Canteens, clubs and market stalls serve hot drinks to a queue, often from one shared socket. They need a hot water urn that heats water for tea, and that also brews coffee by percolating in the same vessel. One person fills it, switches it on and leaves it. It must then keep the drink hot and show that it is ready. Staff draw cups from its tap all day, need to see how much is left, and may have to carry it full between two tables, even when someone has filled it to the brim.

People brush against it and sometimes knock it over, so the lid must stay on. Left on when empty, it must make itself safe. It stands on wet tables, and every wetted surface must suit food and hot water. Electrical safety follows IEC 60335-2-15.

| Need | Target or limit |
|---|---|
| Yearly volume | 20,000 |
| Heated per fill | at least 4 L |
| Full fill hot, from 15 °C | within 35 min |
| Supply | 230 V, 50 Hz, earthed CEE 7/7 plug |
| Power, so that two urns share a 10 A circuit | at most 1.1 kW |
| Ground coffee per brew | 250 g |
| Cup under the tap | 95 mm tall, 90 mm across |
| Width, height | at most 325 mm, 430 mm |
| Empty mass with cord | at most 3.3 kg |
| Outside of the side wall | at most 60 °C in a 20 °C room |
| Slope, when full | 10° without tipping or spilling |
| Factory cost | aim of 35 euros |

The designer's answer:

**Stacking a cup, a fill and a brew under 430 mm**

The cup sets the bottom of the urn. I put the spout's end 110 mm above the table and the valve's axis 165 mm from the urn's axis. The base is 110.8 mm in radius, which leaves 54 mm from the spout's axis to the base, enough for a cup of 45 mm radius. The tank's floor goes at 115 mm, and the space below it takes the heater and the wiring.

With a tank of 95 mm inside radius, each millimetre of height holds 28.35 mL. A fill mark 160 mm above the floor gives 160 × 28.35 = 4.54 L. A radius of 80 mm would need 199 mm even for 4 L, and its narrower basket would have to be deeper. That lifts the knob, now at 390 mm, by more than 40 mm and past the limit of 430 mm. So 95 mm stays.

The coffee basket sits on the riser above the mark, with its floor at 282 mm. It is 80 mm in radius and about 51 mm deep under its spreader, so it holds 1.0 L. 250 g of grounds at about 0.3 kg/L needs 0.8 L.

**A wall people can touch**

A single wall would be as hot as the drink. I put a shell round the tank with a 9 mm air gap. Such a gap passes roughly 4 W/m²K and polished steel sheds about 6, so with water at 88 °C the outside should reach 20 + 68 × 4/10 = 47 °C.

Both walls are 304 stainless. The tank is 0.6 mm and drawn in one piece, so no seam is under water. The shell only has to carry the tank's weight and look good, so it is 0.4 mm. Here the cost aim decides: a drawn shell would need another set of deep tools, while a strip pierced flat, rolled and seam welded at the back does the same job.

The tank's shoulder lies on the shell's top edge, and the shell slips over a drawn skirt that carries the controls. The skirt's top is a gutter with its inner edge 4 mm higher. Water that gets between the walls leaves by two holes at the back, away from the wiring.

**Heating, pumping and keeping warm**

A bigger heater would be quicker, but two must share 10 A. At 950 W, a full fill takes 4.54 × 4.19 × 73 / 0.95 = 1,460 s, or 24 minutes before losses.

The heater is a bought stainless well, 40 mm across, with its element cast round it. It holds about 30 mL, which boils long before the tank does. A drawn foot stands in the well and carries a 10 mm riser. Steam lifts a loose washer against four inlet holes and drives water up the riser to the lid, from where it falls on the spreader. The washer then drops and the well refills. A spring valve would do the same with one more piece to scale up.

For keeping warm, I could let the thermostat cycle the main heater, but every cycle would pump water through spent grounds. Instead an 80 W loop is wired across the thermostat. When the thermostat opens at 88 °C, both elements are in series: 230² / (661 + 56) = 74 W, nearly all of it in the loop. Pumping stops. An amber lamp across the main element goes out and a green one across the thermostat lights. If the urn runs dry while the main element heats, a 170 °C limiter opens, backed by a 216 °C fuse.

**Tap and level gauge**

A ground brass cock is dear and sticks with scale. I use a polypropylene body with a silicone cup that lifts off its seat. The cup's rim is clamped, so no sliding seal touches the drink. The spring has a rate of 2.75 N/mm and is compressed 10.5 mm, which gives 29 N on the seat. Tilting the lever rolls its foot on the bonnet. At the tip this takes 29 × 6.3 / 50.5 = 3.6 N before friction. At 90° the lever would lie on a flat and stay open, and a tap left running can scald someone. So the stem's collar meets the bonnet after 2.8 mm, which stops the lever at about 33°. There its foot bears 4.0 mm out from the pin and 6.6 mm below it, so the spring shuts it while the foot's friction stays under 4.0 / 6.6 = 0.6 of the load, or about 0.5 with the pin's share. The cup then clears the seat by 2.4 mm, which opens π × 8.6 × 2.4 = 65 mm², more than the spout's 58 mm². Jugs need a hand on the lever.

A round tank wall falls away by 0.76 mm across the tap's 24 mm seal, more than the 0.5 mm that I squeeze it. So the wall has a flat pressed in there. That flat ends at the floor's corner radius, so the tap can't go lower.

The sight tube stands in the tap body ahead of the valve, in an O-ring, and shows the tank's level through a slotted aluminium guard. It is a hot-water copolyester, and its polypropylene cap unscrews for cleaning. The cap is a chimney 55 mm tall, so its vent opens at 355 mm, above the tank's rim at 349 mm. With a vent at 315 mm, anything above 5.7 L would run out there, and when hot it could scald the hand at the tap.

**Handles that also lock the lid**

A brim-full urn weighs 67 N of water plus 29 N, so I take 50 N per handle. At the grip's outer edge, 50 mm from the tank wall, that is 2.5 N m. If the two screws, 12 mm apart, took it alone, the lower one would pull 210 N. Each handle reaches through the shell with two bosses, so the screws clamp the tank and not the thin shell. All wall screws sit above the fill mark and have sealing rings.

Separate clamps for the lid would add pieces. Instead, two catches screwed to the lid turn under the handles' lips with a 35° twist, overlap them by 4.6 mm and click into a detent.

**Making 20,000 a year**

Tank, skirt, lid, basket, spreader and pump foot are drawn, with radii and walls that leave the tool. Brackets come from a progressive die. Handles, catches, stem, bonnet and lever are moulded in glass-filled nylon, and the base in flame-retardant polypropylene. The knob is phenolic because steam strikes the sheet it stands on. Tap and gauge threads are cut after moulding, which keeps the moulds simple and costs an operation per piece. The hoop that holds the heater is die cast, then bored and threaded. Heaters, controls, cord, feet, mesh and fasteners are bought.

**Order of assembly**

Studs are welded under the tank and brackets inside the skirt, then tank, shell and skirt are joined. The heater's seal, the heater, the warm loop, its plate and the hoop follow, then the thermostat, limiter, fuse and earth. The handles go on next, then the tap with its gauge as one unit. Switch, lamps and cord are fitted and the base closes the bottom. The brewing set and the lid go in last.

**Check**

- Fill: met, 4.54 L. About 0.44 L lies below the tap's passage and has to be poured out.
- Heating time: 24 min before losses; to be tested. So is whether the whole fill is hot when the green lamp lights.
- Supply and power: met, 230 V, CEE 7/7, 950 W.
- Coffee: 250 g fits dry, 0.8 L in 1.0 L of room; whether it still fits when it swells, and brews well, is to be tested.
- Cup: met, 110 mm under the spout and 54 mm to the base.
- Level: missed below 1.3 L. The gauge's window starts 45 mm above the tank's floor, so it hides the last 0.8 L that the tap can draw. It must reach lower, with a lower socket in the tap, or the buyer must be asked whether a refill line there will do.
- Food and hot water: not shown. The drink touches 304 and A2 steel, silicone, polypropylene and copolyester; the grades of the last three need food-contact papers for hot water.
- Size: met, 292 mm wide and 390 mm high.
- Mass: to be weighed. I estimate about 3 kg and aimed for 2.6 kg; the ring and one more cut-out must fit in the 0.3 kg that is left.
- Wall temperature: missed on the 18 mm collar, which is tank metal, and on the top of the shell, which is welded to it. About 47 °C on the rest of the shell; that and the skirt are to be tested. A moulded ring, held clear of the metal, outside the path of the lid's catches and parted round the gauge, must cover both hot zones; its depth has to be found by test, and it costs a mould.
- Slope: met. The feet's nearest edge is 82 mm out and the weight about 195 mm up, so it tips only past 20°, even as the water shifts. Hot and full, the gauge's vent would spill only at about 30°.
- Running dry: missed while keeping warm, as the loop heats on; with the main element on, to be tested.
- Carrying, staying shut when knocked over, keeping hot, standing on wet tables and IEC 60335-2-15: to be tested.
- Yearly volume: the processes are chosen for 20,000, but tool output and assembly hours are still to be worked out.
- Cost: not costed; parts, tools and labour have to be priced against the 35 euros before release. The rolled shell, the plastic tap and the lid lock built into the handles serve it.

Some weak spots remain. The tank holds 6.8 L to the brim. Filled that far with cold water, it swells by 3.4% on the way to 88 °C, and about 0.2 L runs out hot under the lid's rim or through the lid's vents. What an urn that full spills there and at the gauge's vent, standing or carried, has to be tested. The limiter can be reset only with the base off. The warm loop has no cut-out of its own, so it heats on under an empty tank. It needs one on the floor beside it, set by a dry run, that cuts both elements and stays open; with only the loop off, the floor would cool and the thermostat would start the main element dry. Whether the spring still shuts the lever when its foot is wet or sticky with coffee has to be tested.

The model below still lacks two changes, the ring over the hot collar and the warm loop's cut-out. It can't be released without both, since each guards someone against burns or fire. The gauge's window has to be settled by then too.

design.py (build123d, millimetres) builds the pieces and their assembly, and ends with product, the parts list, where each made piece names the folder of its shop programs. Its other words: bodies: what moves as one, the first standing still; joins: how the copies of a body hold; joints: a tree, each at 0 in the pose drawn; after: joints that move first; holds_by: the pair that keeps a setting, or hand, or load; stops: copies that meet at the end of a range; followers: pushed along until they touch; springs: their two ends; cables: drawn only; order: each copy with the way it comes from, and how far; show: about six seconds of the product at work; comes_out: pulls right out; bends: pressed aside as the other moves; limbs: a latch, tab or flap that bends as part of its piece; carries: the load of its use; yearly: how many are made in a year; spec: the ratings, loads, sizes and flows of such a product; turn: leaves its place by turning. Part 1 of 2:

FILE: design.py
"""Double-walled percolator urn with tap, sight glass and twist-lock lid: a 6 litre tank that is filled to 4.5 litres at most."""
import math

from build123d import *


# Body: heights are above the table, angles run anticlockwise from +x
TANK_R, TANK_T, FLOOR_Z = 95, 0.6, 115  # inside radius, sheet and floor
COLLAR_R, SHOULDER_Z, RIM_Z, RIM_BEAD = 107, 331, 349, 3.4
MAX_Z, MAX_MARK, FLAT_D, PRESSED_R = 275, (24, 3), 26, 93.8  # the fill mark at 4.5 litres and the tap's flat, pressed in to this radius
SHELL_R, SHELL_T, SEAM_Z = 105, 0.4, 97
SKIRT_T, SKIRT_Z, SKIRT_H, SKIRT_FOOT_R = 0.6, 29, 77, 109
SKIRT_R, SKIRT_OPENING = SHELL_R - SHELL_T, 168
GUTTER_H, WEEP_D, WEEP_Z, WEEP_ANGLES = 4, 4, 104.8, (115, 145)  # the skirt's top catches water between the walls, and the shell lets it out at the back
BASE_R, BASE_WALL = 110.8, 2.5
FOOT_H, FOOT_R, FOOT_HOLE = 4, 95, 6  # push-in rubber feet
BRACKET_T, BRACKET_W, BRACKET_TAIL, BRACKET_H, BRACKET_Z = 1.2, 12, 8, 30, 24
BRACKET_R, BRACKET_ANGLES, BRACKET_COLLAR = 92, (30, 150, 270), 1.3
M4_CLEAR, M4_WIDE, M3_CLEAR, INSERT_D, INSERT_L, WASHER_T = 4.5, 5.5, 3.4, 5, 8, 0.8
RUNOUT = 1.5  # between a thread and its shoulder
SPIGOT_D, SPIGOT_HOLE = 10, 11  # bosses that reach through the shell to the tank
SCREW_RING, SCREW_GROOVE, SCREW_SAG = (5, 1), 0.75, 0.08  # O-ring under a wall screw's head, its groove's depth, and the wall's curve under the head

# Controls
SWITCH_ANGLE, SWITCH_Z, SWITCH_CUT = -37, 75, (11, 28.5)
LAMP_ANGLE, LAMP_ZS, LAMP_HOLE = -45.5, (80.5, 62), 10
CORD_ANGLE, CORD_Z, CORD_D, CORD_HOLE, CORD_FLATS = SWITCH_ANGLE + 90, 55, 6.8, 12, 10.8

# Lid, catches and handles
LID_T, LID_R, LID_HEM, KNOB_SEAT = 0.5, 110, 2, 5
LID_Z = RIM_Z + LID_HEM
VENT_R, VENT_W, VENT_ARC, VENT_ANGLES = 74, 3, 28, (49, 131)
KNOB_R, KNOB_NECK_R, KNOB_H, KNOB_CROWN = 22.5, 15, 34, 9.5
PEG_X, PEG_D, PEG_HOLE, KNOB_WASHER_T = 13, 2.5, 2.8, 1.2  # a peg keys the knob to the lid
CATCH_R, CATCH_IN, CATCH_X, CATCH_PLAN, CATCH_WALL = 114, 111.3, 112, (41.5, 34.5), 2.2
CATCH_RIBS, RIB_ANGLE = (((92, -7.5), 25), ((95.5, 9), 14)), -41  # middle and length
CATCH_SCREWS = ((86, -12), (86, 12))
TONGUE_R, TONGUE_W, TONGUE_Z, TONGUE_T, TRACK_PLAY, TWIST = 119.3, 54, 348.3, 2.7, 0.6, 35  # bayonet
FINGER_T, FINGER_ROOT, FINGER_TIP, FINGER_GAP, TOOTH_H, TOOTH_ANGLE, TOOTH_FLANK = 1.6, 0, 22, 1.5, 1.4, 8.5, 30  # its detent
WIDTH, HANDLE_Z, HANDLE_X, HANDLE_W, HANDLE_WALL = 292, 335, 104, 68, 2.5
PAD_W, PAD_H, GROOVE_Y = 63, 32, 8
HANDLE_SCREW_ZS = (312, 324)
TRACK_R, TRACK_TOP = TONGUE_R + TRACK_PLAY, TONGUE_Z + TRACK_PLAY - HANDLE_Z
TRACK_LOW = TRACK_TOP - TONGUE_T - 2 * TRACK_PLAY

# Tap: heights are above the shank's axis, lengths run from the valve's axis toward the urn
TAP_R, TAP_Z, GAUGE_R = 165, 135, 123
TAP_TOP, SPOUT_Z, BONNET_TOP, LEVER_H = 16, -25, 26, 54
GRIP_Z, GRIP_PITCH, GRIP_RIBS = 41, 2.6, (6, 10, 11.5, 10, 6)  # lengths of the lever's ribs
SEAT_Z, LEDGE_Z, SPRING_Z, SPRING_TOP, CUP_RIM = -10.5, 6.5, -1, 22.5, 1.5
SHANK_THREAD, BONNET_THREAD, CAP_THREAD = (16, 1.5), (24, 1), (14, 1)  # diameter and pitch; cut after moulding, as the moulds have no unscrewing cores
SHANK_D, SHANK_END, SHANK_HOLE, SHOULDER_D, SHOULDER_HOLE = SHANK_THREAD[0], 85, 16.2, 20, 21
SQUEEZE, TAP_SEAL_D, TAP_SEAL_BORE, TAP_SEAL_T = 0.5, 24, 15.6, 3  # of the flat seals; this one also hugs the shank
TAP_NUT_Y, TAP_NUT_H = TAP_R - PRESSED_R + TAP_SEAL_T - SQUEEZE, 8
SHANK_PLAIN = TAP_NUT_Y - 1
STEM_D, PIN_D, PIN_H, LIFT, CAM, CAM_PLAY = 6, 2.5, 3.5, 2.8, 7.5, 0.3
LEVER_Z = BONNET_TOP + CAM_PLAY  # clear of the bonnet, so that the spring's whole force shuts the seat
LEVER_OPEN = 33  # either way: the stem's collar then meets the bonnet, so that the lever can't tip onto its flat, and the spring shuts it unless its foot sticks
SPRING_D, SPRING_WIRE, SPRING_COILS, SPRING_FREE = 11, 1.2, 7, 34

# Gauge
SOCKET_DEPTH, HOLDER_Z, HOLDER_H, HOLDER_D, CAP_SPIGOT = 4, 288, 12, 21.5, 6.2
GUARD_D, GUARD_WALL, GUARD_Z = 16, 1, TAP_Z + TAP_TOP - SOCKET_DEPTH
GUARD_L, KEY_W, KEY_DEPTH = HOLDER_Z + SOCKET_DEPTH - GUARD_Z - 0.6, 4, 3  # a notch keeps the window in front
WINDOW_W, WINDOW = 6.4, (13, 136)  # from the guard's foot
GLASS_D, GLASS_WALL, GLASS_Z, GLASS_L = 12, 1.5, TAP_Z + LEDGE_Z, 151
TICK_ZS, TICK_W, TICK_DEPTH, GLASS_LEAD = range(MAX_Z - 80, MAX_Z + 1, 20), 0.9, 0.2, (0.6, 2)  # the top tick is the fullest fill
CAP_SEAL_D, CAP_SEAL_BORE, CAP_SEAL_T, CAP_VENT, CAP_H = 12.5, 6.5, 2, 1.5, 55  # the cap's height lifts its vent above the tank's rim
CAP_Z = GLASS_Z + GLASS_L + 0.8 * CAP_SEAL_T + CAP_SPIGOT  # the cap squeezes its seal by a fifth, just clear of the holder

# Heaters and brewing set
HEATER_THREAD, HEATER_HOLE, HEATER_DEPTH, HEATER_FLANGE, WELL_D = (56, 1.5), 56.5, 30, 1.5, 40
HEATER_ANGLE, HEATER_FLAT = -20, 26.8  # a flat on its neck keys it in the floor
HEATER_SEAL_D, HEATER_SEAL_BORE, HEATER_SEAL_T = 68, 56.4, 2.5
HOOP_R, HOOP_H, HOOP_LUG_Y = 32.5, 11, 5.1
HEATER_Z = FLOOR_Z + HEATER_SEAL_T - SQUEEZE
WARM_R, WARM_D, WARM_ENDS, WARM_HOLE = 51, 6.5, (-20, 20), 9
PLATE_T, PLATE_DEPTH, PLATE_SLOTS, SLOT_W, SLOT_RS = 0.5, WARM_D - 0.3, 6, 2, (35, 62)  # its fingers press the loop on the floor
HEATER_TABS, HEATER_EARTH, TAB_H, TAB_L = ((8, -15), (8, 15)), (14, 0), 6, 10
FUSE_SCREW_X, FUSE_D, FUSE_L = -13, 5, 60
CLIP_T, CLIP_W, CLIP_R, CLIP_TAIL, CLIP_TAB, CLIP_LIP = 0.3, 10, 1.8, 4, 5.5, 3
CLIP_H, CLIP_SPAN = FUSE_D - 0.3, FUSE_D + 0.1  # it springs by 0.3 on the fuse's sleeve
THERMOSTAT_X, THERMOSTAT_PITCH, EARTH_AT, STUD_FLANGE = 72, 24, (-20, -68), 1
THERMOSTAT_CAP, THERMOSTAT_EAR = 1.7, 0.6  # the cap is higher than the studs' flanges, so the nuts spring the ears and press it on the floor
RISER_D, RISER_HOLE, RISER_WALL, RISER_Z, RISER_L = 10, 10.1, 0.5, 101, 245
PUMP_T, PUMP_D, PUMP_DEPTH, INLET_D, INLET_R, INLETS = 0.6, 64, 10, 4, 10.5, 4
PUMP_Z = HEATER_Z + HEATER_FLANGE
RING_D, RING_T, VALVE_D, VALVE_HOLE, VALVE_T, VALVE_LIFT = 16, 0.8, 30, 10.6, 0.5, 2
VALVE_Z = PUMP_Z - PUMP_DEPTH - VALVE_LIFT - VALVE_T
BASKET_R, BASKET_RIM_R, BASKET_H, BASKET_T, BASKET_Z = 80, 87, 56, 0.5, 282
SIEVE_D, SIEVE = 15, ((25, 8), (44, 14), (63, 20))  # windows under the mesh: radius and count of each ring
MESH_D, MESH_BORE, MESH_T = 149, 20, 0.3
SPREADER_T, SPREADER_H, SPREADER_HEM, SPREADER_HOLE = 0.4, 6, 1.8, 12.6
SHOWER_D, SHOWER = 2, ((25, 6), (40, 12), (55, 18), (70, 24))
SLEEVE_D, SLEEVE_HOLE, SLEEVE_WALL, SLEEVE_L, SLEEVE_BELOW = 12, 12.1, 0.8, 58, 4


def curl(r, z, d, tuck):
    """The last corners of a rim at the height z: it rolls under at the radius r, d thick, and runs back by tuck."""
    return [(r, z, d / 2 - 0.05), (r, z - d, d / 2 - 0.05), (r - tuck, z - d)]


# Drawn sections: corners (radius, height, bend radius) of the upper face; the metal lies under it
COLLAR_IN, TANK_H = COLLAR_R - TANK_T, RIM_Z - FLOOR_Z
TANK = [(0, 0), (TANK_R, 0, 6), (TANK_R, SHOULDER_Z + TANK_T - FLOOR_Z, 3), (COLLAR_IN, SHOULDER_Z + TANK_T - FLOOR_Z, 1.4),
        (COLLAR_IN, TANK_H, RIM_BEAD / 2), *curl(COLLAR_IN + RIM_BEAD, TANK_H, RIM_BEAD, 2.2)]
SKIRT = [(0, SKIRT_H + GUTTER_H), (87, SKIRT_H + GUTTER_H, 3), (93, SKIRT_H, 3), (SKIRT_R, SKIRT_H, 3.2), (SKIRT_R, 7.5, 2), (SKIRT_FOOT_R, 4.5, 2.5), (SKIRT_FOOT_R, 0)]
LID = [(0, KNOB_SEAT), (36, KNOB_SEAT, 10), (44, 8.5, 6), (62, 0, 25), (96, 0, 3), (100, -7.5, 2), (COLLAR_IN - 1, -7.5, 1.5), (COLLAR_IN - 1, 0, 2.5), *curl(LID_R, 0, LID_HEM, 2.8)]
PLATE = [(0, 0), (40, 0, 3), (46, -PLATE_DEPTH, 2.5), (60, -PLATE_DEPTH)]
PUMP = [(0, PUMP_T - PUMP_DEPTH), (WELL_D / 2 - 0.3 - PUMP_T, PUMP_T - PUMP_DEPTH, 2), (WELL_D / 2 - 0.3 - PUMP_T, PUMP_T, 2.6), (PUMP_D / 2, PUMP_T)]
BASKET = [(0, 0), (BASKET_R, 0, 5), (BASKET_R, BASKET_H, 3), *curl(BASKET_RIM_R, BASKET_H, 2.4, 2)]
SPREADER = [(0, 0), (BASKET_R - 2, 0, 2), (BASKET_R - 2, SPREADER_H, 2), *curl(BASKET_RIM_R, SPREADER_H, SPREADER_HEM, 3)]

UP = (Align.CENTER, Align.CENTER, Align.MIN)
DOWN = (Align.CENTER, Align.CENTER, Align.MAX)
BRACKET_REACH = math.sqrt((SKIRT_R - SKIRT_T) ** 2 - (BRACKET_W / 2) ** 2) - BRACKET_R
FEET = list(PolarLocations(FOOT_R, 6))
TANK_SCREWS = [(angle, z) for angle in (0, 180) for z in HANDLE_SCREW_ZS] + [(270, HOLDER_Z + HOLDER_H / 2)]


def outline(*corners):
    """A flat shape through corners (x, y) or (x, y, radius)."""
    with BuildSketch() as shape:
        Polygon(*[corner[:2] for corner in corners], align=None)
        for x, y, radius in [corner for corner in corners if len(corner) == 3]:
            fillet(shape.vertices().sort_by_distance((x, y, 0))[0], radius)
    return shape.sketch


def turned(*corners, y=0, mode=Mode.ADD):
    """Revolves an outline of (radius, height) about an upright axis at y."""
    return revolve(Plane.XZ.offset(-y) * outline(*corners), Axis((0, y, 0), (0, 0, 1)), mode=mode)


def prism(plane, corners, reach, mode=Mode.ADD):
    """Extrudes an outline by reach to both sides of a plane."""
    return extrude(plane.offset(-reach) * outline(*corners), 2 * reach, dir=plane.z_dir, mode=mode)


def sheet(corners, thickness):
    """The upright section of a formed sheet, whose metal lies to the right of the corners."""
    with BuildSketch(Plane.XZ) as section:
        with BuildLine():
            FilletPolyline(*[corner[:2] for corner in corners], radius=[corner[2] for corner in corners[1:-1]])
            offset(amount=thickness, side=Side.RIGHT)
        make_face()
    return section.sketch


def on_wall(angle, z, radius):
    """A place on a round wall: its z points outward and its x upward."""
    return Rot(0, 0, angle) * Plane((radius, 0, z), x_dir=(0, 0, 1), z_dir=(1, 0, 0)).location


def make_ring(outside, bore, height):
    with BuildPart() as ring:
        with BuildSketch():
            Circle(outside / 2)
            Circle(bore / 2, mode=Mode.SUBTRACT)
        extrude(amount=height)
    return ring.part


# ---------------------------------------------------------------- body
def heater_hole():
    with BuildSketch() as hole:
        Circle(HEATER_HOLE / 2)
        split(bisect_by=Plane.YZ.offset(HEATER_FLAT + 0.2), keep=Keep.BOTTOM)
    return Rot(0, 0, HEATER_ANGLE) * hole.sketch


def make_tank(section=TANK, pressed=True):
    marks = [(270, TAP_Z, Circle(FLAT_D / 2)), (90, MAX_Z, SlotOverall(*MAX_MARK, 90))]
    with BuildPart() as tank:
        revolve(sheet(section, TANK_T), Axis.Z)
        for angle, z, mark in marks if pressed else []:
            with BuildPart():
                extrude(on_wall(angle, z - FLOOR_Z, PRESSED_R) * mark, 3, taper=-45)
                Cylinder(TANK_R + TANK_T / 2, TANK_H, align=UP, mode=Mode.INTERSECT)
            extrude(on_wall(angle, z - FLOOR_Z, PRESSED_R + TANK_T) * mark, 3, taper=-45, mode=Mode.SUBTRACT)
        extrude(heater_hole(), 2, both=True, mode=Mode.SUBTRACT)
        with Locations(on_wall(270, TAP_Z - FLOOR_Z, TANK_R)):
            Cylinder(SHANK_HOLE / 2, 5, mode=Mode.SUBTRACT)
        with Locations(*[on_wall(angle, z - FLOOR_Z, TANK_R) for angle, z in TANK_SCREWS]):
            Cylinder(M4_CLEAR / 2, 5, mode=Mode.SUBTRACT)
    return tank.part


def make_shell():
    with BuildPart() as shell:
        add(make_ring(2 * SHELL_R, 2 * SKIRT_R, SHOULDER_Z - SEAM_Z))  # welded seam at the back
        with Locations(on_wall(270, TAP_Z - SEAM_Z, SHELL_R)):
            Cylinder(SHOULDER_HOLE / 2, 5, mode=Mode.SUBTRACT)
        with Locations(*[on_wall(angle, z - SEAM_Z, SHELL_R) for angle, z in TANK_SCREWS]):
            Cylinder(SPIGOT_HOLE / 2, 5, mode=Mode.SUBTRACT)
        with Locations(*[on_wall(angle, WEEP_Z - SEAM_Z, SHELL_R) for angle in WEEP_ANGLES]):
            Cylinder(WEEP_D / 2, 5, mode=Mode.SUBTRACT)
    return shell.part


def make_skirt():
    """The switch lies on its +x."""
    with BuildPart() as skirt:
        revolve(sheet(SKIRT, SKIRT_T), Axis.Z)
        with Locations((0, 0, SKIRT_H + GUTTER_H)):
            Cylinder(SKIRT_OPENING / 2, 5, mode=Mode.SUBTRACT)
        with Locations(on_wall(0, SWITCH_Z - SKIRT_Z, SKIRT_R)):
            Box(SWITCH_CUT[1], SWITCH_CUT[0], 5, mode=Mode.SUBTRACT)
        with Locations(*[on_wall(LAMP_ANGLE - SWITCH_ANGLE, z - SKIRT_Z, SKIRT_R) for z in LAMP_ZS]):
            Cylinder(LAMP_HOLE / 2, 5, mode=Mode.SUBTRACT)
        with BuildSketch(on_wall(CORD_ANGLE - SWITCH_ANGLE, CORD_Z - SKIRT_Z, SKIRT_R)):  # for a 12 x 10.8 strain relief
            Circle(CORD_HOLE / 2)
            Rectangle(CORD_HOLE, CORD_FLATS, mode=Mode.INTERSECT)
        extrude(amount=2.5, both=True, mode=Mode.SUBTRACT)
    return skirt.part


def make_base_bracket():
    with BuildPart() as bracket:
        extrude(sheet([(BRACKET_REACH, BRACKET_H), (BRACKET_REACH, 0, 2 * BRACKET_T), (-BRACKET_TAIL, 0)], BRACKET_T), BRACKET_W / 2, both=True)
        Cylinder((4 + BRACKET_T) / 2, BRACKET_T + BRACKET_COLLAR, align=UP)  # drawn collar, tapped M4
        Cylinder(2, 10, mode=Mode.SUBTRACT)
    return bracket.part


def make_base():
    floor, ledge, rim = FOOT_H + BASE_WALL, SKIRT_Z - 0.1, SKIRT_Z + 1.5
    with BuildPart() as base:
        turned((0, FOOT_H), (BASE_R - 1, FOOT_H, 6), (BASE_R, rim, 0.8), (SKIRT_FOOT_R + 0.4, rim), (SKIRT_FOOT_R + 0.4, ledge),
               (BASE_R - 3.2, ledge), (BASE_R - 3.7, floor, 3.5), (0, floor))
        with Locations(*FEET):  # for the rubber feet
            Cylinder(FOOT_HOLE / 2, floor, align=UP, mode=Mode.SUBTRACT)
        with PolarLocations(BRACKET_R, len(BRACKET_ANGLES), BRACKET_ANGLES[0]):  # screw wells
            with Locations((0, 0, FOOT_H)):
                Cone(8, 7.4, BRACKET_Z - FOOT_H, align=UP)
                Cone(5.8, 5.2, BRACKET_Z - floor, align=UP, mode=Mode.SUBTRACT)
            Cylinder(M4_WIDE / 2, 2 * rim, mode=Mode.SUBTRACT)
        with BuildSketch(Plane.XY.offset(FOOT_H)):  # air slots
            with PolarLocations(68, 18):
                SlotOverall(22, 3)
        extrude(amount=BASE_WALL, mode=Mode.SUBTRACT)
    return base.part


# ---------------------------------------------------------------- lid and handles
def make_lid(section=LID):
    with BuildPart() as lid:
        revolve(sheet(section, LID_T), Axis.Z)
        with Locations((0, 0, KNOB_SEAT)):
            Cylinder(M4_CLEAR / 2, 5, mode=Mode.SUBTRACT)
            with Locations((PEG_X, 0)):
                Cylinder(PEG_HOLE / 2, 5, mode=Mode.SUBTRACT)
        with BuildSketch():
            for angle in VENT_ANGLES:
                SlotArc(Edge.make_circle(VENT_R, start_angle=angle - VENT_ARC / 2, end_angle=angle + VENT_ARC / 2), VENT_W)
            with PolarLocations(0, 2), Locations(*CATCH_SCREWS):
                Circle(M3_CLEAR / 2)
        extrude(amount=2, both=True, mode=Mode.SUBTRACT)
    return lid.part


def make_knob():
    widest, edge = KNOB_H - KNOB_CROWN, 6.5
    dome = ((KNOB_R - edge) ** 2 + KNOB_CROWN ** 2 - edge ** 2) / (2 * (KNOB_CROWN - edge))
    with BuildPart() as knob:
        with BuildSketch(Plane.XZ) as half:
            with Locations((0, KNOB_H - dome)):
                Circle(dome)
            with Locations((0, widest - KNOB_CROWN + dome)):
                Circle(dome, mode=Mode.INTERSECT)
            fillet(half.vertices().sort_by(Axis.X)[-1], edge)
            Polygon((0, 0), (KNOB_NECK_R - 0.4, 0), (KNOB_NECK_R, widest), (0, widest), align=None)
            split(bisect_by=Plane.YZ)
            fillet(half.vertices().sort_by_distance((KNOB_NECK_R, widest - 7, 0))[0], 3)
        revolve(axis=Axis.Z)
        turned((5, 0), (11.5, 0), (11, widest + 2, 2), (5.5, widest + 2, 2), mode=Mode.SUBTRACT)  # cored from below
        Cylinder(INSERT_D / 2, INSERT_L, align=UP, mode=Mode.SUBTRACT)
        with Locations((PEG_X, 0)):
            Cone(PEG_D / 2 - 0.1, PEG_D / 2, 1.5, align=DOWN)
    return knob.part


def crown(arc, foot, drop=0):
    """A quarter turn about the urn's axis, around +x, under an arc of three points (radius, height) that is lowered by drop."""
    points = [(r, z - drop) for r, z in arc]
    with BuildPart() as body:
        with BuildSketch(Plane.XZ.rotated((0, 0, -45))):
            with BuildLine():
                ThreePointArc(*points)
                Polyline(points[2], foot, (arc[0][0], foot[1]), points[0])
            make_face()
        revolve(axis=Axis.Z, revolution_arc=90)
    return body.part


def oval(x, a, b, z0, z1, draft, rotation=0):
    """An elliptic post at x, from z0 to z1, that narrows upward by draft."""
    with BuildPart() as post:
        for z, less in ((z0, 0), (z1, draft)):
            with BuildSketch(Plane.XY.offset(z)), Locations((x, 0)):
                Ellipse(a - less, b - less, rotation)
        loft()
    return post.part


def rim_room():
    """Room for the lid's rim under the catch."""
    with BuildPart() as room:
        turned((0, -10), (CATCH_IN + 0.6, -10), (CATCH_IN, 0), (0, 0))
    return room.part


def tooth(play=0):
    """The plan of the detent's tooth."""
    root, tip, half = TONGUE_R - 0.3, TONGUE_R + TOOTH_H + play, 0.5 + play / 3
    foot = half + (tip - root) / math.tan(math.radians(TOOTH_FLANK))
    return Rot(0, 0, TOOTH_ANGLE) * outline((root, -foot), (tip, -half), (tip, half), (root, foot))

def make_lid_catch():
    """About the urn's axis; z = 0 lies on the lid."""
    (a, b), top, arc = CATCH_PLAN, TONGUE_Z - LID_Z, [(60, 5), (95, 9)]
    foot, end = top - TONGUE_T, TONGUE_W / 2
    with BuildPart() as catch:
        add(oval(CATCH_X, a, b, foot, 12, 0.8))
        add(crown([*arc, (CATCH_R - 0.4, 7.6)], (CATCH_R, foot)), mode=Mode.INTERSECT)
        fillet(catch.faces().sort_by(Axis.Z)[-1].edges(), 1.5)
        for middle, length in CATCH_RIBS:  # thumb ribs
            with BuildSketch(Plane.XY.offset(6.5)), Locations(middle):
                SlotCenterToCenter(length, 6.5, RIB_ANGLE)
            extrude(amount=4.4, taper=8)
            fillet(catch.edges(Select.LAST).group_by(Axis.Z)[-1], 1.8)
        add(rim_room(), mode=Mode.SUBTRACT)
        hollow = crown([*arc, (CATCH_IN - 0.3, 8)], (CATCH_IN, 0), CATCH_WALL) & oval(CATCH_X, a - 2.6, b - 2.6, 0, 12, 0.6)
        add(hollow, mode=Mode.SUBTRACT)
        with Locations(*CATCH_SCREWS):
            Cone(3.1, 3.4, 7, align=UP)
            Cylinder(1.15, 6.5, align=UP, mode=Mode.SUBTRACT)
        with BuildPart():  # tongue with a lead-in ramp, a sprung finger with the tooth, and a solid tail that guards its tip
            turned((CATCH_R - 1, foot), (TONGUE_R, foot), (TONGUE_R - 0.1, top - 0.1), (CATCH_R - 1, top))
            extrude(Plane.YZ * outline((-end, foot), (end, foot), (end, top), (12 - end, top), (-end, top - 1)), WIDTH, dir=(1, 0, 0), mode=Mode.INTERSECT)
            with BuildSketch(Plane.XY.offset(foot)):
                SlotArc(Edge.make_circle(TONGUE_R - FINGER_T - 2.5, start_angle=math.degrees(FINGER_ROOT / CATCH_R), end_angle=math.degrees((FINGER_TIP - 1.5) / CATCH_R)), 5)
            extrude(amount=TONGUE_T, taper=-1, mode=Mode.SUBTRACT)
            with BuildSketch(Plane.XY.offset(foot)), Locations((CATCH_R, FINGER_TIP + FINGER_GAP / 2)):
                Rectangle(12, FINGER_GAP)
            extrude(amount=TONGUE_T, taper=-1, mode=Mode.SUBTRACT)
            extrude(Pos(0, 0, foot) * tooth(), TONGUE_T - 0.3, dir=(0, 0, 1), taper=1.5)
    return catch.part


def handle_cores():  # room for the urn and the catch, the pad's hollow, and the bayonet's track with its stop and notch
    half, low, shoulder = PAD_W / 2 - HANDLE_WALL, 2.2 - PAD_H, SHOULDER_Z - HANDLE_Z
    with BuildPart() as room:
        turned((0, -2 * PAD_H), (SHELL_R, -2 * PAD_H), (SHELL_R, shoulder - 1.5), (COLLAR_R + 0.3, shoulder), (COLLAR_R + 0.3, TRACK_LOW - 0.3),
               (CATCH_R + TRACK_PLAY, TRACK_LOW - 0.15), (CATCH_R + TRACK_PLAY + 0.5, 2 * PAD_H), (0, 2 * PAD_H))
    with BuildPart() as hollow:
        turned((0, low - 1), (110.4, low - 1, 3), (114.5, 0), (114.7, TRACK_LOW), (0, TRACK_LOW))
        window = outline((2 - half, low, 8), (half - 2, low, 8), (half + 0.5, TRACK_LOW - 2.3, 2), (-half - 0.5, TRACK_LOW - 2.3, 2))
        extrude(Plane.YZ.offset(90) * window, 30, dir=(1, 0, 0), taper=1, mode=Mode.INTERSECT)
    with BuildPart() as groove:
        with BuildSketch():
            Circle(TRACK_R)
            add(tooth(0.3))
            Polygon((0, -TONGUE_W / 2 - 1.2), (TRACK_R, 0.04 - TONGUE_W / 2), (WIDTH, TRACK_R), (0, TRACK_R), align=None, mode=Mode.INTERSECT)
        extrude(amount=PAD_H)
        turned((0, TRACK_LOW - 2.4), (TRACK_R + 2, TRACK_LOW), (TRACK_R + 2, TRACK_TOP - 0.1), (0, TRACK_TOP + 1.8), mode=Mode.INTERSECT)
    return room.part, hollow.part, groove.part


def make_handle():
    """About the urn's axis; z = 0 is the underside of the grip."""
    arc, reach, wall, half = [(90, 17), (120, 17), (150, 5.5)], WIDTH / 2 - HANDLE_X, HANDLE_WALL, PAD_W / 2
    with BuildPart() as handle:
        add(oval(HANDLE_X, reach, HANDLE_W / 2, 0, 20, 1.2, 180))
        add(crown(arc, (150, 0)), mode=Mode.INTERSECT)
        fillet(handle.faces().sort_by(Axis.Z)[-1].edges().sort_by(Axis.X)[-1], 3)
        with BuildPart(mode=Mode.SUBTRACT):  # two grip grooves
            with BuildSketch(), Locations((137, -GROOVE_Y), (137, GROOVE_Y)):
                SlotOverall(34, 2.5)
            extrude(amount=20)
            add(crown(arc, (151, -1), 1), mode=Mode.SUBTRACT)
        with BuildPart():  # the pad on the wall, and the bead along the lip
            turned((SHELL_R - 1, -PAD_H), (113, -PAD_H, 6), (117, 0), (116.7, 19, 1), (SHELL_R - 1, 19))
            extrude(Plane.YZ * outline((2 - half, -PAD_H, 10), (half - 2, -PAD_H, 10), (half, 0), (half - 1.5, 19), (1.5 - half, 19), (-half, 0)), WIDTH, dir=(1, 0, 0), mode=Mode.INTERSECT)
        add(handle_cores(), mode=Mode.SUBTRACT)
        with BuildPart(mode=Mode.SUBTRACT):  # finger hollow
            add(oval(HANDLE_X, reach - wall, HANDLE_W / 2 - wall - 0.5, 0, 20, 1.2, 180))
            add(crown(arc, (150, 0), wall + 0.5), mode=Mode.INTERSECT)
            turned((0, 0), (117, 0), (117.3, TRACK_LOW - wall), (TRACK_R + wall, TRACK_LOW - wall), (TRACK_R + wall + 0.2, 20), (0, 20), mode=Mode.SUBTRACT)
        for z, length in zip(HANDLE_SCREW_ZS, (17, 18.5)):  # spigots
            with Locations(on_wall(0, z - HANDLE_Z, TANK_R + TANK_T)):
                Cone(SPIGOT_D / 2 - 0.2, SPIGOT_D / 2 + 0.1, length, align=UP)
                Cylinder(INSERT_D / 2, INSERT_L + 1, align=UP, mode=Mode.SUBTRACT)
                Cone(2.3, 2.1, length - 1, align=UP, mode=Mode.SUBTRACT)
    return handle.part


# ---------------------------------------------------------------- tap
def tap_bores():  # chamber with seat and thread; seats of glass, O-ring and guard; spout; passage from the tank
    thread, core, socket = BONNET_THREAD[0] / 2, (BONNET_THREAD[0] - BONNET_THREAD[1]) / 2, TAP_TOP - SOCKET_DEPTH
    chamber = turned((0, SEAT_Z), (6.2, SEAT_Z), (6.8, SEAT_Z - 0.8), (8, SEAT_Z - 0.8, 0.5), (9.75, LEDGE_Z), (core, LEDGE_Z), (core, LEDGE_Z + CUP_RIM),
                     (thread, LEDGE_Z + CUP_RIM), (thread, TAP_TOP - RUNOUT), (thread + 0.2, TAP_TOP - RUNOUT), (thread + 0.25, TAP_TOP), (0, TAP_TOP))
    seats = turned((0, 0), (3.4, 0), (3.5, LEDGE_Z), (GLASS_D / 2 + 0.15, LEDGE_Z), (GLASS_D / 2 + 0.2, socket - 2.7), (7.6, socket - 2.7), (7.6, socket),
                   (GUARD_D / 2 + 0.1, socket), (GUARD_D / 2 + 0.15, TAP_TOP), (0, TAP_TOP), y=TAP_R - GAUGE_R)
    spout = turned((0, SPOUT_Z), (5.2, SPOUT_Z), (4.3, SEAT_Z), (0, SEAT_Z))
    return chamber, seats, spout, revolve(outline((0, 7), (4.4, 7), (5.2, SHANK_END), (0, SHANK_END)), Axis.Y)


def make_tap_body():
    """The valve's axis is z, and the shank points to +y."""
    shell, tank, bores = TAP_R - SHELL_R, TAP_R - PRESSED_R - TANK_T, tap_bores()
    with BuildPart() as body:
        turned((0, SPOUT_Z), (6.8, SPOUT_Z, 0.6), (7.7, -14.5), (10, -14, 1.5), (14.5, TAP_TOP - 3), (14.5, TAP_TOP), (0, TAP_TOP))
        revolve(outline((0, 0), (8.5, 0), (8.5, shell - 3.5, 1), (12, shell - 3.2, 1), (12, shell - 0.4), (SHOULDER_D / 2, shell - 0.3), (SHOULDER_D / 2, tank),
                        (SHANK_D / 2, tank), (SHANK_D / 2, SHANK_END - 1), (SHANK_D / 2 - 1, SHANK_END), (0, SHANK_END)), Axis.Y)  # behind the flange
        turned((0, 0), (6.5, 0), (10.5, 7, 3), (10.5, TAP_TOP, 0.6), (0, TAP_TOP), y=TAP_R - GAUGE_R)
        add(bores, mode=Mode.SUBTRACT)
    return body.part


def make_tap_seal():
    return make_ring(TAP_SEAL_D, TAP_SEAL_BORE, TAP_SEAL_T)


def make_tap_nut():
    with BuildPart() as nut:
        Cylinder(13, 2, align=UP)
        with BuildSketch():
            RegularPolygon(10.5, 6, major_radius=False)
        extrude(amount=TAP_NUT_H, taper=0.6)
        Cylinder(SHANK_THREAD[0] / 2, TAP_NUT_H, align=UP, mode=Mode.SUBTRACT)
    return nut.part


def make_seat_cup():  # its nose shuts the seat, its fold rolls as the stem lifts, and the bonnet clamps its rim
    nose, rim, floor = SEAT_Z - 0.4, LEDGE_Z + CUP_RIM + 0.35, SPRING_Z - 2
    with BuildPart() as cup:
        turned((0, nose), (6.3, nose, 0.8), (6.8, floor), (6.8, 10.2, 0.7), (8.4, 10.2, 0.7), (8.4, LEDGE_Z), (11.2, LEDGE_Z), (11.2, rim), (9.2, rim), (9.2, 11, 1.5), (6, 11, 1.5),
               (6, floor), (2, floor), (2, floor - 2), (3, floor - 2), (3, floor - 3), (2, floor - 4.5), (0, floor - 4.5))
    return cup.part


def make_tap_stem():
    floor, collar, pin, r = SPRING_Z - 2, SPRING_TOP - LIFT, LEVER_Z + PIN_H, STEM_D / 2
    with BuildPart() as stem:  # barb for the cup, spring seat and stop collar
        turned((0, floor - 4.5), (2, floor - 4.5), (3, floor - 3), (3, floor - 2), (2, floor - 2), (2, floor), (5.75, floor + 0.15), (5.75, SPRING_Z - 0.12), (r, SPRING_Z),
               (r, collar - 2.5), (4, collar - 1.5), (4, collar), (r, collar), (r, pin + 4, 1.5), (0, pin + 4))
        with Locations((0, 0, pin)):
            Cylinder(PIN_D / 2 + 0.1, 2 * STEM_D, rotation=(0, 90, 0), mode=Mode.SUBTRACT)
        for side in (90, 270):  # cored to an H section
            with BuildSketch(Plane.XZ.rotated((0, 0, side)).offset(r + 1.5)), Locations((0, BONNET_TOP / 2)):
                SlotOverall(BONNET_TOP - 1, 2.2, 90)
            extrude(amount=-r - 0.5, taper=2, mode=Mode.SUBTRACT)
    return stem.part


def make_tap_bonnet():
    r, end, top, guide = BONNET_THREAD[0] / 2, LEDGE_Z + CUP_RIM, BONNET_TOP - 1, STEM_D / 2 + 0.15
    with BuildPart() as bonnet:
        turned((guide, SPRING_TOP), (guide, BONNET_TOP), (10.5, BONNET_TOP, 0.5), (11, top), (16.5, top, 1.2), (15.5, TAP_TOP), (13.6, TAP_TOP), (13.4, SPRING_TOP - 1),
               (r + 0.08, SPRING_TOP - 1), (r - 0.05, end + 1.7), (r - 0.7, end + 1), (r - 0.75, end), (9.6, end), (9.4, SPRING_TOP, 1))
    return bonnet.part


def lever_slot():
    half = STEM_D / 2 + 0.2
    with BuildPart() as slot:
        prism(Plane.XZ, [(-half - 0.1, -1), (half + 0.1, -1), (half, 10, 1), (-half, 10, 1)], 12)
    return slot.part


def make_tap_lever(drilled=True):
    """z = 0 is its cam foot; the stem's collar stops it before it can tip onto the flats of its cheeks."""
    with BuildPart() as lever:
        turned((0, 0), (9.1, 0, 0.5), (8.9, 7.5, 3), (6.5, 12, 8), (12, LEVER_H - 3, 1), (5, LEVER_H, 20), (0, LEVER_H))
        prism(Plane.YZ, [(-CAM, 0, 1.2), (CAM, 0, 1.2), (CAM, 7, 2), (2.6, 12.5, 8), (2.5, LEVER_H + 1), (-2.5, LEVER_H + 1), (-2.6, 12.5, 8), (-CAM, 7, 2)], 15, Mode.INTERSECT)
        shield = outline((2.8, 11.6, 2), (5.5, 22, 20), (9.5, LEVER_H - 5, 1.5), (-9.5, LEVER_H - 5, 1.5), (-5.5, 22, 20), (-2.8, 11.6, 2))
        for side in (1, -1):  # sunk for the thumb
            extrude(Plane.XZ.offset(1.7 * side) * shield, 5, dir=(0, -side, 0), mode=Mode.SUBTRACT)
        with BuildSketch(Plane.XZ):  # grip ribs
            for k, length in enumerate(GRIP_RIBS, -2):
                with Locations((0, GRIP_Z + k * GRIP_PITCH)):
                    SlotOverall(length, 1.4)
        extrude(amount=2.2, both=True, taper=3)
        add(lever_slot(), mode=Mode.SUBTRACT)
        if drilled:
            with Locations((0, 0, PIN_H)):
                Cylinder(PIN_D / 2, 24, rotation=(0, 90, 0), mode=Mode.SUBTRACT)  # the pin's grooves bite in it
    return lever.part


# ---------------------------------------------------------------- gauge
def make_gauge_guard():
    with BuildPart() as guard:
        add(make_ring(GUARD_D, GUARD_D - 2 * GUARD_WALL, GUARD_L))
        with BuildSketch(Plane.XZ):
            with Locations((0, sum(WINDOW) / 2)):
                SlotOverall(WINDOW[1] - WINDOW[0], WINDOW_W, 90)
            with Locations((0, GUARD_L)):
                SlotOverall(2 * KEY_DEPTH, KEY_W, 90)
        extrude(amount=GUARD_D, mode=Mode.SUBTRACT)
    return guard.part


def make_sight_tube():
    """Its foot has a lead-in for the O-ring, and its ticks run all round, so that they show however it is turned."""
    r, bore = GLASS_D / 2, GLASS_D / 2 - GLASS_WALL
    with BuildPart() as tube:
        turned((bore, 0), (r - GLASS_LEAD[0], 0), (r, GLASS_LEAD[1]), (r, GLASS_L), (bore, GLASS_L))
        with Locations(*[(0, 0, z - GLASS_Z - TICK_W / 2) for z in TICK_ZS]):
            add(make_ring(GLASS_D + 1, GLASS_D - 2 * TICK_DEPTH, TICK_W), mode=Mode.SUBTRACT)
    return tube.part


def make_gauge_holder():
    wall, tank, r, middle = GAUGE_R - SHELL_R, GAUGE_R - TANK_R - TANK_T, HOLDER_D / 2, HOLDER_H / 2
    with BuildPart() as holder:
        with BuildSketch():
            Circle(r)
            Polygon((-9, 0), (9, 0), (9, wall), (-9, wall), align=None)
        extrude(amount=HOLDER_H, taper=1)
        with BuildSketch(Plane.XZ.offset(-wall)), Locations((-6.2, middle), (6.2, middle)):  # cored from the wall
            RectangleRounded(2, HOLDER_H - 4, 0.8)
        extrude(amount=9.6, taper=1, mode=Mode.SUBTRACT)
        with Locations(Location((0, tank, middle), (90, 0, 0))):  # spigot
            Cone(SPIGOT_D / 2 - 0.2, SPIGOT_D / 2, tank - wall + 0.5, align=UP)
            Cylinder(INSERT_D / 2, INSERT_L + 1, align=UP, mode=Mode.SUBTRACT)
            Cone(2.2, 2, tank - r + 1, align=UP, mode=Mode.SUBTRACT)
        Cone(GUARD_D / 2 + 0.2, GUARD_D / 2 + 0.12, SOCKET_DEPTH, align=UP, mode=Mode.SUBTRACT)
        with BuildSketch(Plane.XY.offset(SOCKET_DEPTH)), Locations((0, -GUARD_D / 2)):  # key for the guard's notch
            Rectangle(KEY_W - 0.5, 3)
        extrude(amount=-2, taper=2)
        Cylinder(CAP_THREAD[0] / 2, HOLDER_H, align=UP, mode=Mode.SUBTRACT)
        with Locations((0, 0, HOLDER_H)):  # relief for the plain end of the cap's spigot
            Cone(CAP_THREAD[0] / 2 + 0.2, CAP_THREAD[0] / 2 + 0.3, RUNOUT, align=DOWN, mode=Mode.SUBTRACT)
    return holder.part


def make_gauge_cap():
    """Its spigot seals on the sight tube, and the gauge breathes through its top."""
    r = CAP_THREAD[0] / 2
    with BuildPart() as cap:
        turned((4.8, -CAP_SPIGOT), (r - 0.6, -CAP_SPIGOT), (r - 0.05, 0.6 - CAP_SPIGOT), (r + 0.01, 0), (9.4, 0), (9.3, 5), (9.2, 6), (7.2, 7.5), (6.5, CAP_H, 1.5),
               (4.5, CAP_H), (4, CAP_H - 0.6), (0, CAP_H - 0.6), (0, CAP_H - 3), (4, CAP_H - 3, 1))
        Cylinder(CAP_VENT / 2, CAP_H, align=UP, mode=Mode.SUBTRACT)
        with PolarLocations(9.2, 30, 6):  # knurl
            Cone(0.8, 0.7, 5, align=UP)
    return cap.part


def make_cap_seal():
    return make_ring(CAP_SEAL_D, CAP_SEAL_BORE, CAP_SEAL_T)


# ---------------------------------------------------------------- heater mounting and brewing set
def warm_ends():
    return PolarLocations(WARM_R, 2, WARM_ENDS[0], WARM_ENDS[1] - WARM_ENDS[0], endpoint=True)


def make_bottom_plate():
    with BuildPart() as plate:
        revolve(sheet(PLATE, PLATE_T), Axis.Z)
        Cylinder(HEATER_HOLE / 2, 5, mode=Mode.SUBTRACT)
        with warm_ends():
            Cylinder(WARM_HOLE / 2, 30, mode=Mode.SUBTRACT)
        with BuildSketch(), PolarLocations(sum(SLOT_RS) / 2, PLATE_SLOTS):
            SlotCenterToCenter(SLOT_RS[1] - SLOT_RS[0], SLOT_W)
        extrude(amount=-2 * WARM_D, mode=Mode.SUBTRACT)
    return plate.part


def make_heater_hoop():
    """Its lugs make the four grooves of a KM10 lock nut (DIN 981: 70 across, grooves 6 wide), for a socket that comes in along the axis."""
    with BuildPart() as hoop:
        Cone(HOOP_R, HOOP_R - 0.4, HOOP_H, align=UP)
        with BuildSketch(), PolarLocations(HOOP_R - 1, 4), Locations((0, -HOOP_LUG_Y), (0, HOOP_LUG_Y)):
            RectangleRounded(6, 4, 1)
        extrude(amount=HOOP_H, taper=1.5)
        Cylinder(HEATER_THREAD[0] / 2, HOOP_H, align=UP, mode=Mode.SUBTRACT)
    return hoop.part


def make_fuse_clip():
    far = CLIP_TAB + CLIP_SPAN
    corners = [(far, CLIP_H - CLIP_LIP), (far, CLIP_H, CLIP_R), (CLIP_TAB, CLIP_H, CLIP_R), (CLIP_TAB, 0, CLIP_R + CLIP_T), (-CLIP_TAIL, 0)]
    with BuildPart() as clip:
        extrude(sheet(corners, CLIP_T), CLIP_W / 2, both=True)
        Cylinder(M3_CLEAR / 2, 3, mode=Mode.SUBTRACT)
    return clip.part


def make_pump_foot():
    with BuildPart() as foot:
        revolve(sheet(PUMP, PUMP_T), Axis.Z)
        Cylinder(RISER_HOLE / 2, 30, mode=Mode.SUBTRACT)
        with PolarLocations(INLET_R, INLETS):
            Cylinder(INLET_D / 2, 30, mode=Mode.SUBTRACT)
    return foot.part


def hole_rings(rings):
    return [(r * math.cos(2 * math.pi * k / count), r * math.sin(2 * math.pi * k / count)) for r, count in rings for k in range(count)]


def pierced_dish(section, thickness, bore, d, rings):
    with BuildPart() as dish:
        revolve(sheet(section, thickness), Axis.Z)
        with BuildSketch():
            Circle(bore / 2)
            with Locations(*hole_rings(rings)):
                Circle(d / 2)
        extrude(amount=-thickness, mode=Mode.SUBTRACT)
    return dish.part


def make_basket(section=BASKET):
    return pierced_dish(section, BASKET_T, SLEEVE_HOLE, SIEVE_D, SIEVE)


def make_spreader(section=SPREADER):
    """It covers the grounds, and showers the riser's water over the whole bed."""
    return pierced_dish(section, SPREADER_T, SPREADER_HOLE, SHOWER_D, SHOWER)


def make_riser_tube():
    return make_ring(RISER_D, RISER_D - 2 * RISER_WALL, RISER_L)


def make_riser_ring():
    return make_ring(RING_D, RISER_HOLE, RING_T)


def make_valve_washer():
    return make_ring(VALVE_D, VALVE_HOLE, VALVE_T)


def make_basket_sleeve():
    return make_ring(SLEEVE_D, SLEEVE_D - 2 * SLEEVE_WALL, SLEEVE_L)


def make_heater_seal():
    return make_ring(HEATER_SEAL_D, HEATER_SEAL_BORE, HEATER_SEAL_T)


def make_tap_spring():
    return make_ring(SPRING_D, SPRING_D - 2 * SPRING_WIRE, SPRING_TOP - SPRING_Z)

# ---------------------------------------------------------------- bought parts; tabs are 6.3 or 4.8 x 0.8 for push-on receptacles
def make_well_heater():
    """A stainless well with the element cast round it; z = 0 is under its flange, and its terminals point to +z."""
    r = HEATER_THREAD[0] / 2
    with BuildPart() as heater:
        turned((WELL_D / 2, -HEATER_FLANGE, 2.2), (36, -HEATER_FLANGE), (36, 0), (r, 0), (r, 15), (r - 1.5, 16), (r - 1.5, HEATER_DEPTH, 1), (0, HEATER_DEPTH), (0, 22), (WELL_D / 2, 22, 4))
        with Locations((HEATER_FLAT + 2, 0)):
            Box(4, r, HEATER_DEPTH, align=UP, mode=Mode.SUBTRACT)
        with Locations(*[(x, y, HEATER_DEPTH) for x, y in (*HEATER_TABS, HEATER_EARTH)]):  # two on ceramic beads; the earth tab is welded to the body
            Cylinder(3.5, TAB_H, align=UP)
            with Locations((TAB_L / 2, 0, TAB_H)):
                Box(TAB_L, 6.3, 0.8, align=UP)
        with Locations((0, 0, HEATER_DEPTH)):
            Cylinder(2, 6.5, align=DOWN, mode=Mode.SUBTRACT)
            with Locations((FUSE_SCREW_X, 0)):
                Cylinder(1.5, 6.5, align=DOWN, mode=Mode.SUBTRACT)
    return heater.part


def make_warm_element():
    """A sheathed loop; z = 0 lies on the tank's floor."""
    with BuildPart() as element:
        with BuildSketch(Plane.XZ.rotated((0, 0, WARM_ENDS[1] - 5))), Locations((WARM_R, WARM_D / 2)):
            Circle(WARM_D / 2)
        revolve(axis=Axis.Z, revolution_arc=370 - WARM_ENDS[1] + WARM_ENDS[0])
        with Locations((0, 0, WARM_D / 2)), warm_ends():
            Cylinder(2.8, 15, align=UP)
            Box(0.8, 4.8, 24, align=UP)
    return element.part


def make_thermostat():
    """z = 0 lies on the tank's floor, on thermal paste."""
    with BuildPart() as thermostat:
        Cylinder(8.5, THERMOSTAT_CAP, align=UP)
        Cylinder(7.5, 11, align=UP)
        with BuildSketch(Plane.XY.offset(THERMOSTAT_CAP)):
            Circle(10)
            SlotCenterToCenter(THERMOSTAT_PITCH, 8, 90)
            with GridLocations(0, THERMOSTAT_PITCH, 1, 2):
                Circle(M3_CLEAR / 2, mode=Mode.SUBTRACT)
        extrude(amount=THERMOSTAT_EAR)
        with Locations((-6, 0, 11), (6, 0, 11)):
            Box(0.8, 6.3, 9, align=UP)
    return thermostat.part


def make_limiter():
    with BuildPart() as limiter:
        Cylinder(2, 5, align=DOWN)
        Cylinder(8, 13, align=UP)
        Cylinder(2, 19, align=UP)  # reset button
        with Locations((0, -10, 12), (0, 10, 12)):
            Box(6.3, 10, 0.8)
    return limiter.part


def make_thermal_fuse():
    """Its sleeve covers the leads and both crimps, and runs on over the wires' insulation."""
    with BuildPart() as fuse:
        Cylinder(FUSE_D / 2, FUSE_L, rotation=(90, 0, 0))
    return fuse.part


def make_switch_housing():
    width, length = SWITCH_CUT
    end = length / 2 - 0.2
    with BuildPart() as housing:
        Box(31, 14, 2, align=UP)
        chamfer(housing.faces().sort_by(Axis.Z)[-1].edges(), 0.6)
        Box(length - 0.3, width - 0.3, 17, align=DOWN)
        prism(Plane.XZ, [(-end, -SKIRT_T), (end, -SKIRT_T), (end + 0.7, -SKIRT_T - 0.6), (end, -10), (-end, -10), (-end - 0.7, -SKIRT_T - 0.6)], 2.5)  # snap wedges
        with Locations((0, 0, -6)):
            Box(length - 2.3, width - 1.7, 10, align=UP, mode=Mode.SUBTRACT)
        with Locations((0, 0, 1)):
            Cylinder(0.65, width - 0.8, rotation=(90, 0, 0), mode=Mode.SUBTRACT)
        with Locations((0, 0, -17), (10, 0, -17)):
            Box(0.8, 6.3, 9, align=DOWN)
    return housing.part


def make_switch_rocker():
    width, length = SWITCH_CUT
    with BuildPart() as rocker:
        with BuildSketch(Plane.XZ):
            Circle(length / 2 - 1.3)
            Polygon((0, 1.8), (-14, 5), (-14, -2.5), (14, -2.5), (14, 5), align=None, mode=Mode.INTERSECT)
        extrude(amount=width / 2 - 1, both=True)
        Cylinder(0.6, width - 0.9, rotation=(90, 0, 0))
    return rocker.part


def make_lamp_holder():
    r = LAMP_HOLE / 2
    with BuildPart() as holder:
        turned((0, -22), (r - 0.5, -22), (r - 0.1, -8), (r + 0.35, -SKIRT_T - 0.5), (r - 0.1, -SKIRT_T - 0.2), (r - 0.1, 0), (r + 0.8, 0), (r + 0.6, 1), (r - 0.3, 1), (r - 0.3, 0.2), (0, 0.2))
        with Locations((-2.5, 0, -22), (2.5, 0, -22)):
            Box(0.8, 4.8, 8, align=DOWN)
    return holder.part


def make_lamp_lens():
    with BuildPart() as lens:
        turned((0, 0.2), (LAMP_HOLE / 2 - 0.3, 0.2), (LAMP_HOLE / 2 - 0.3, 3.2, 2.2), (0, 3.2))
    return lens.part


def make_strain_relief():
    r = CORD_HOLE / 2
    with BuildPart() as bush:
        turned((CORD_D / 2, -9.6), (r - 0.9, -9.6), (r + 0.5, -SKIRT_T - 0.3), (r - 0.1, -SKIRT_T - 0.3), (r - 0.1, 0), (CORD_D / 2, 0))
        Box(2 * CORD_HOLE, CORD_FLATS - 0.2, 20, mode=Mode.INTERSECT)
        turned((CORD_D / 2, 0), (7.5, 0), (7.5, 6.4, 0.8), (CORD_D / 2, 6.4))
        Box(2 * CORD_HOLE, CORD_FLATS + 2.4, 20, mode=Mode.INTERSECT)
    return bush.part


def make_foot():
    r, floor = FOOT_HOLE / 2, FOOT_H + BASE_WALL
    with BuildPart() as foot:
        turned((0, 0), (6, 0, 1), (7, FOOT_H), (r, FOOT_H), (r, floor), (r + 0.8, floor), (r - 1, floor + 3), (0, floor + 3))
    return foot.part


def make_plug():
    """CEE 7/7: pins of 4.8 at 19."""
    with BuildPart() as plug:
        turned((0, 0), (18.4, 0), (18.4, 17.5), (19.75, 17.5), (19.75, 21.5), (9, 38, 3), (6.4, 39), (4.6, 62), (0, 62))
        with Locations((0, -20.2, 0), (0, 20.2, 0)):  # channels of the earth contacts
            Box(9, 10, 17.5, align=UP, mode=Mode.SUBTRACT)
    return plug.part


def make_plug_contacts():
    with BuildPart() as contacts:
        with GridLocations(19, 0, 2, 1):
            Cylinder(2.4, 19, align=DOWN)
        fillet(contacts.edges().group_by(Axis.Z)[0], 1.7)
        with GridLocations(0, 31.2, 1, 2):
            Box(5, 0.8, 17.5, align=UP)
    return contacts.part


def make_ring_terminal():
    with BuildPart() as terminal:
        with BuildSketch():
            Circle(4)
            Rectangle(8, 2.8, align=(Align.MIN, Align.CENTER))
            Circle(2.15, mode=Mode.SUBTRACT)
        extrude(amount=0.75)
        with Locations((12, 0, 2.3)):
            Cylinder(2.15, 10, rotation=(0, 90, 0))
    return terminal.part


def make_screw(d, length, head, height, key=0):
    with BuildPart() as screw:
        turned((0, -length), (0.38 * d, -length), (d / 2, 0.12 * d - length), (d / 2, 0), (head / 2, 0), (head / 2, height, 0.7 * height), (0, height))
        with BuildSketch(Plane.XY.offset(height)):
            if key:
                RegularPolygon(key / 2, 6, major_radius=False)
            else:
                Rectangle(d - 0.5, 0.7)
                Rectangle(0.7, d - 0.5)
        extrude(amount=-0.6 * height, mode=Mode.SUBTRACT)
    return screw.part


def make_wall_screw():
    mean = sum(SCREW_RING)
    with BuildPart() as screw:
        add(make_screw(4, 8, 8, 3.1))
        add(make_ring(mean + 1.3, mean - 1.3, SCREW_GROOVE), mode=Mode.SUBTRACT)
    return screw.part


def make_nut(d, flats, height):
    with BuildPart() as nut:
        with BuildSketch():
            RegularPolygon(flats / 2, 6, major_radius=False)
            Circle(d / 2, mode=Mode.SUBTRACT)
        extrude(amount=height)
    return nut.part


def make_stud(d, length, flange):
    with BuildPart() as stud:
        Cylinder(flange / 2, STUD_FLANGE, align=UP)
        Cylinder(d / 2, length, align=UP)
    return stud.part


def make_insert():
    with BuildPart() as insert:
        Cylinder(INSERT_D / 2, INSERT_L, align=DOWN)
        Cylinder(2, INSERT_L, align=DOWN, mode=Mode.SUBTRACT)
    return insert.part


def make_pin():
    with BuildPart() as pin:
        Cylinder(PIN_D / 2, 16, align=UP)
        chamfer(pin.edges().filter_by(GeomType.CIRCLE), 0.25)
    return pin.part


def make_o_ring(bore, cord):
    with BuildPart() as ring:
        Torus((bore + cord) / 2, cord / 2)
    return ring.part


# ---------------------------------------------------------------- places
FLIP = Rot(180, 0, 0)
SIDES = [Rot(0, 0, 0), Rot(0, 0, 180)]
TAP, GAUGE, LID_AT = Pos(0, -TAP_R, TAP_Z), Pos(0, -GAUGE_R, 0), Pos(0, 0, LID_Z)
UNDER = Rot(0, 0, HEATER_ANGLE) * Pos(0, 0, FLOOR_Z - TANK_T) * FLIP  # under the tank's floor, z downward
HEATER = Rot(0, 0, HEATER_ANGLE) * Pos(0, 0, HEATER_Z) * FLIP
LIMITER = HEATER * Pos(0, 0, HEATER_DEPTH)
CLIP = LIMITER * Pos(FUSE_SCREW_X, 0) * Rot(0, 0, 180)
FUSE = CLIP * Pos(CLIP_TAB + CLIP_SPAN / 2, 0, FUSE_D / 2)
THERMOSTAT, EARTH = UNDER * Pos(THERMOSTAT_X, 0), UNDER * Pos(*EARTH_AT)
THERMOSTAT_STUDS = [THERMOSTAT * Pos(0, side * THERMOSTAT_PITCH / 2) for side in (-1, 1)]
BRACKETS = [Rot(0, 0, angle) * Pos(BRACKET_R, 0, BRACKET_Z) for angle in BRACKET_ANGLES]
WALL_SCREWS = [on_wall(angle, z, TANK_R) * FLIP for angle, z in TANK_SCREWS]  # z toward the urn's axis
SWITCH, BUSH = on_wall(SWITCH_ANGLE, SWITCH_Z, SKIRT_R), on_wall(CORD_ANGLE, CORD_Z, SKIRT_R)
AMBER, GREEN = (on_wall(LAMP_ANGLE, z, SKIRT_R) for z in LAMP_ZS)
PLUG = Location((0, 330, 19.75), (90, 0, 0))
ROCKER_TILT = 12

if __name__ == "__main__":
    handle, catch, bracket, riser_ring = make_handle(), make_lid_catch(), make_base_bracket(), make_riser_ring()
    screw, catch_screw, insert = make_screw(4, 8, 7.6, 2.2, 2.5), make_screw(2.9, 6.5, 5.5, 2.4), make_insert()
    washer, lamp, lens = make_ring(9, 4.3, WASHER_T), make_lamp_holder(), make_lamp_lens()
    assembly = Compound(children=[
        Pos(0, 0, FLOOR_Z) * make_tank(),  # Tank-1
        Pos(0, 0, SEAM_Z) * make_shell(),  # Shell-1
        Location((0, 0, SKIRT_Z), (0, 0, SWITCH_ANGLE)) * make_skirt(),  # Skirt-1
        *[place * bracket for place in BRACKETS],  # Base bracket
        Pos(0, 0, 0) * make_base(),  # Base-1
        *[place * make_foot() for place in FEET],  # Foot
        *[place * Pos(0, 0, -BASE_WALL) * FLIP * washer for place in BRACKETS],  # Base washer
        *[place * Pos(0, 0, -BASE_WALL - WASHER_T) * FLIP * screw for place in BRACKETS],  # Base screw
        *[side * Pos(0, 0, HANDLE_Z) * handle for side in SIDES],  # Handle
        *[place * Pos(0, 0, -TANK_T) * insert for place in WALL_SCREWS],  # Insert
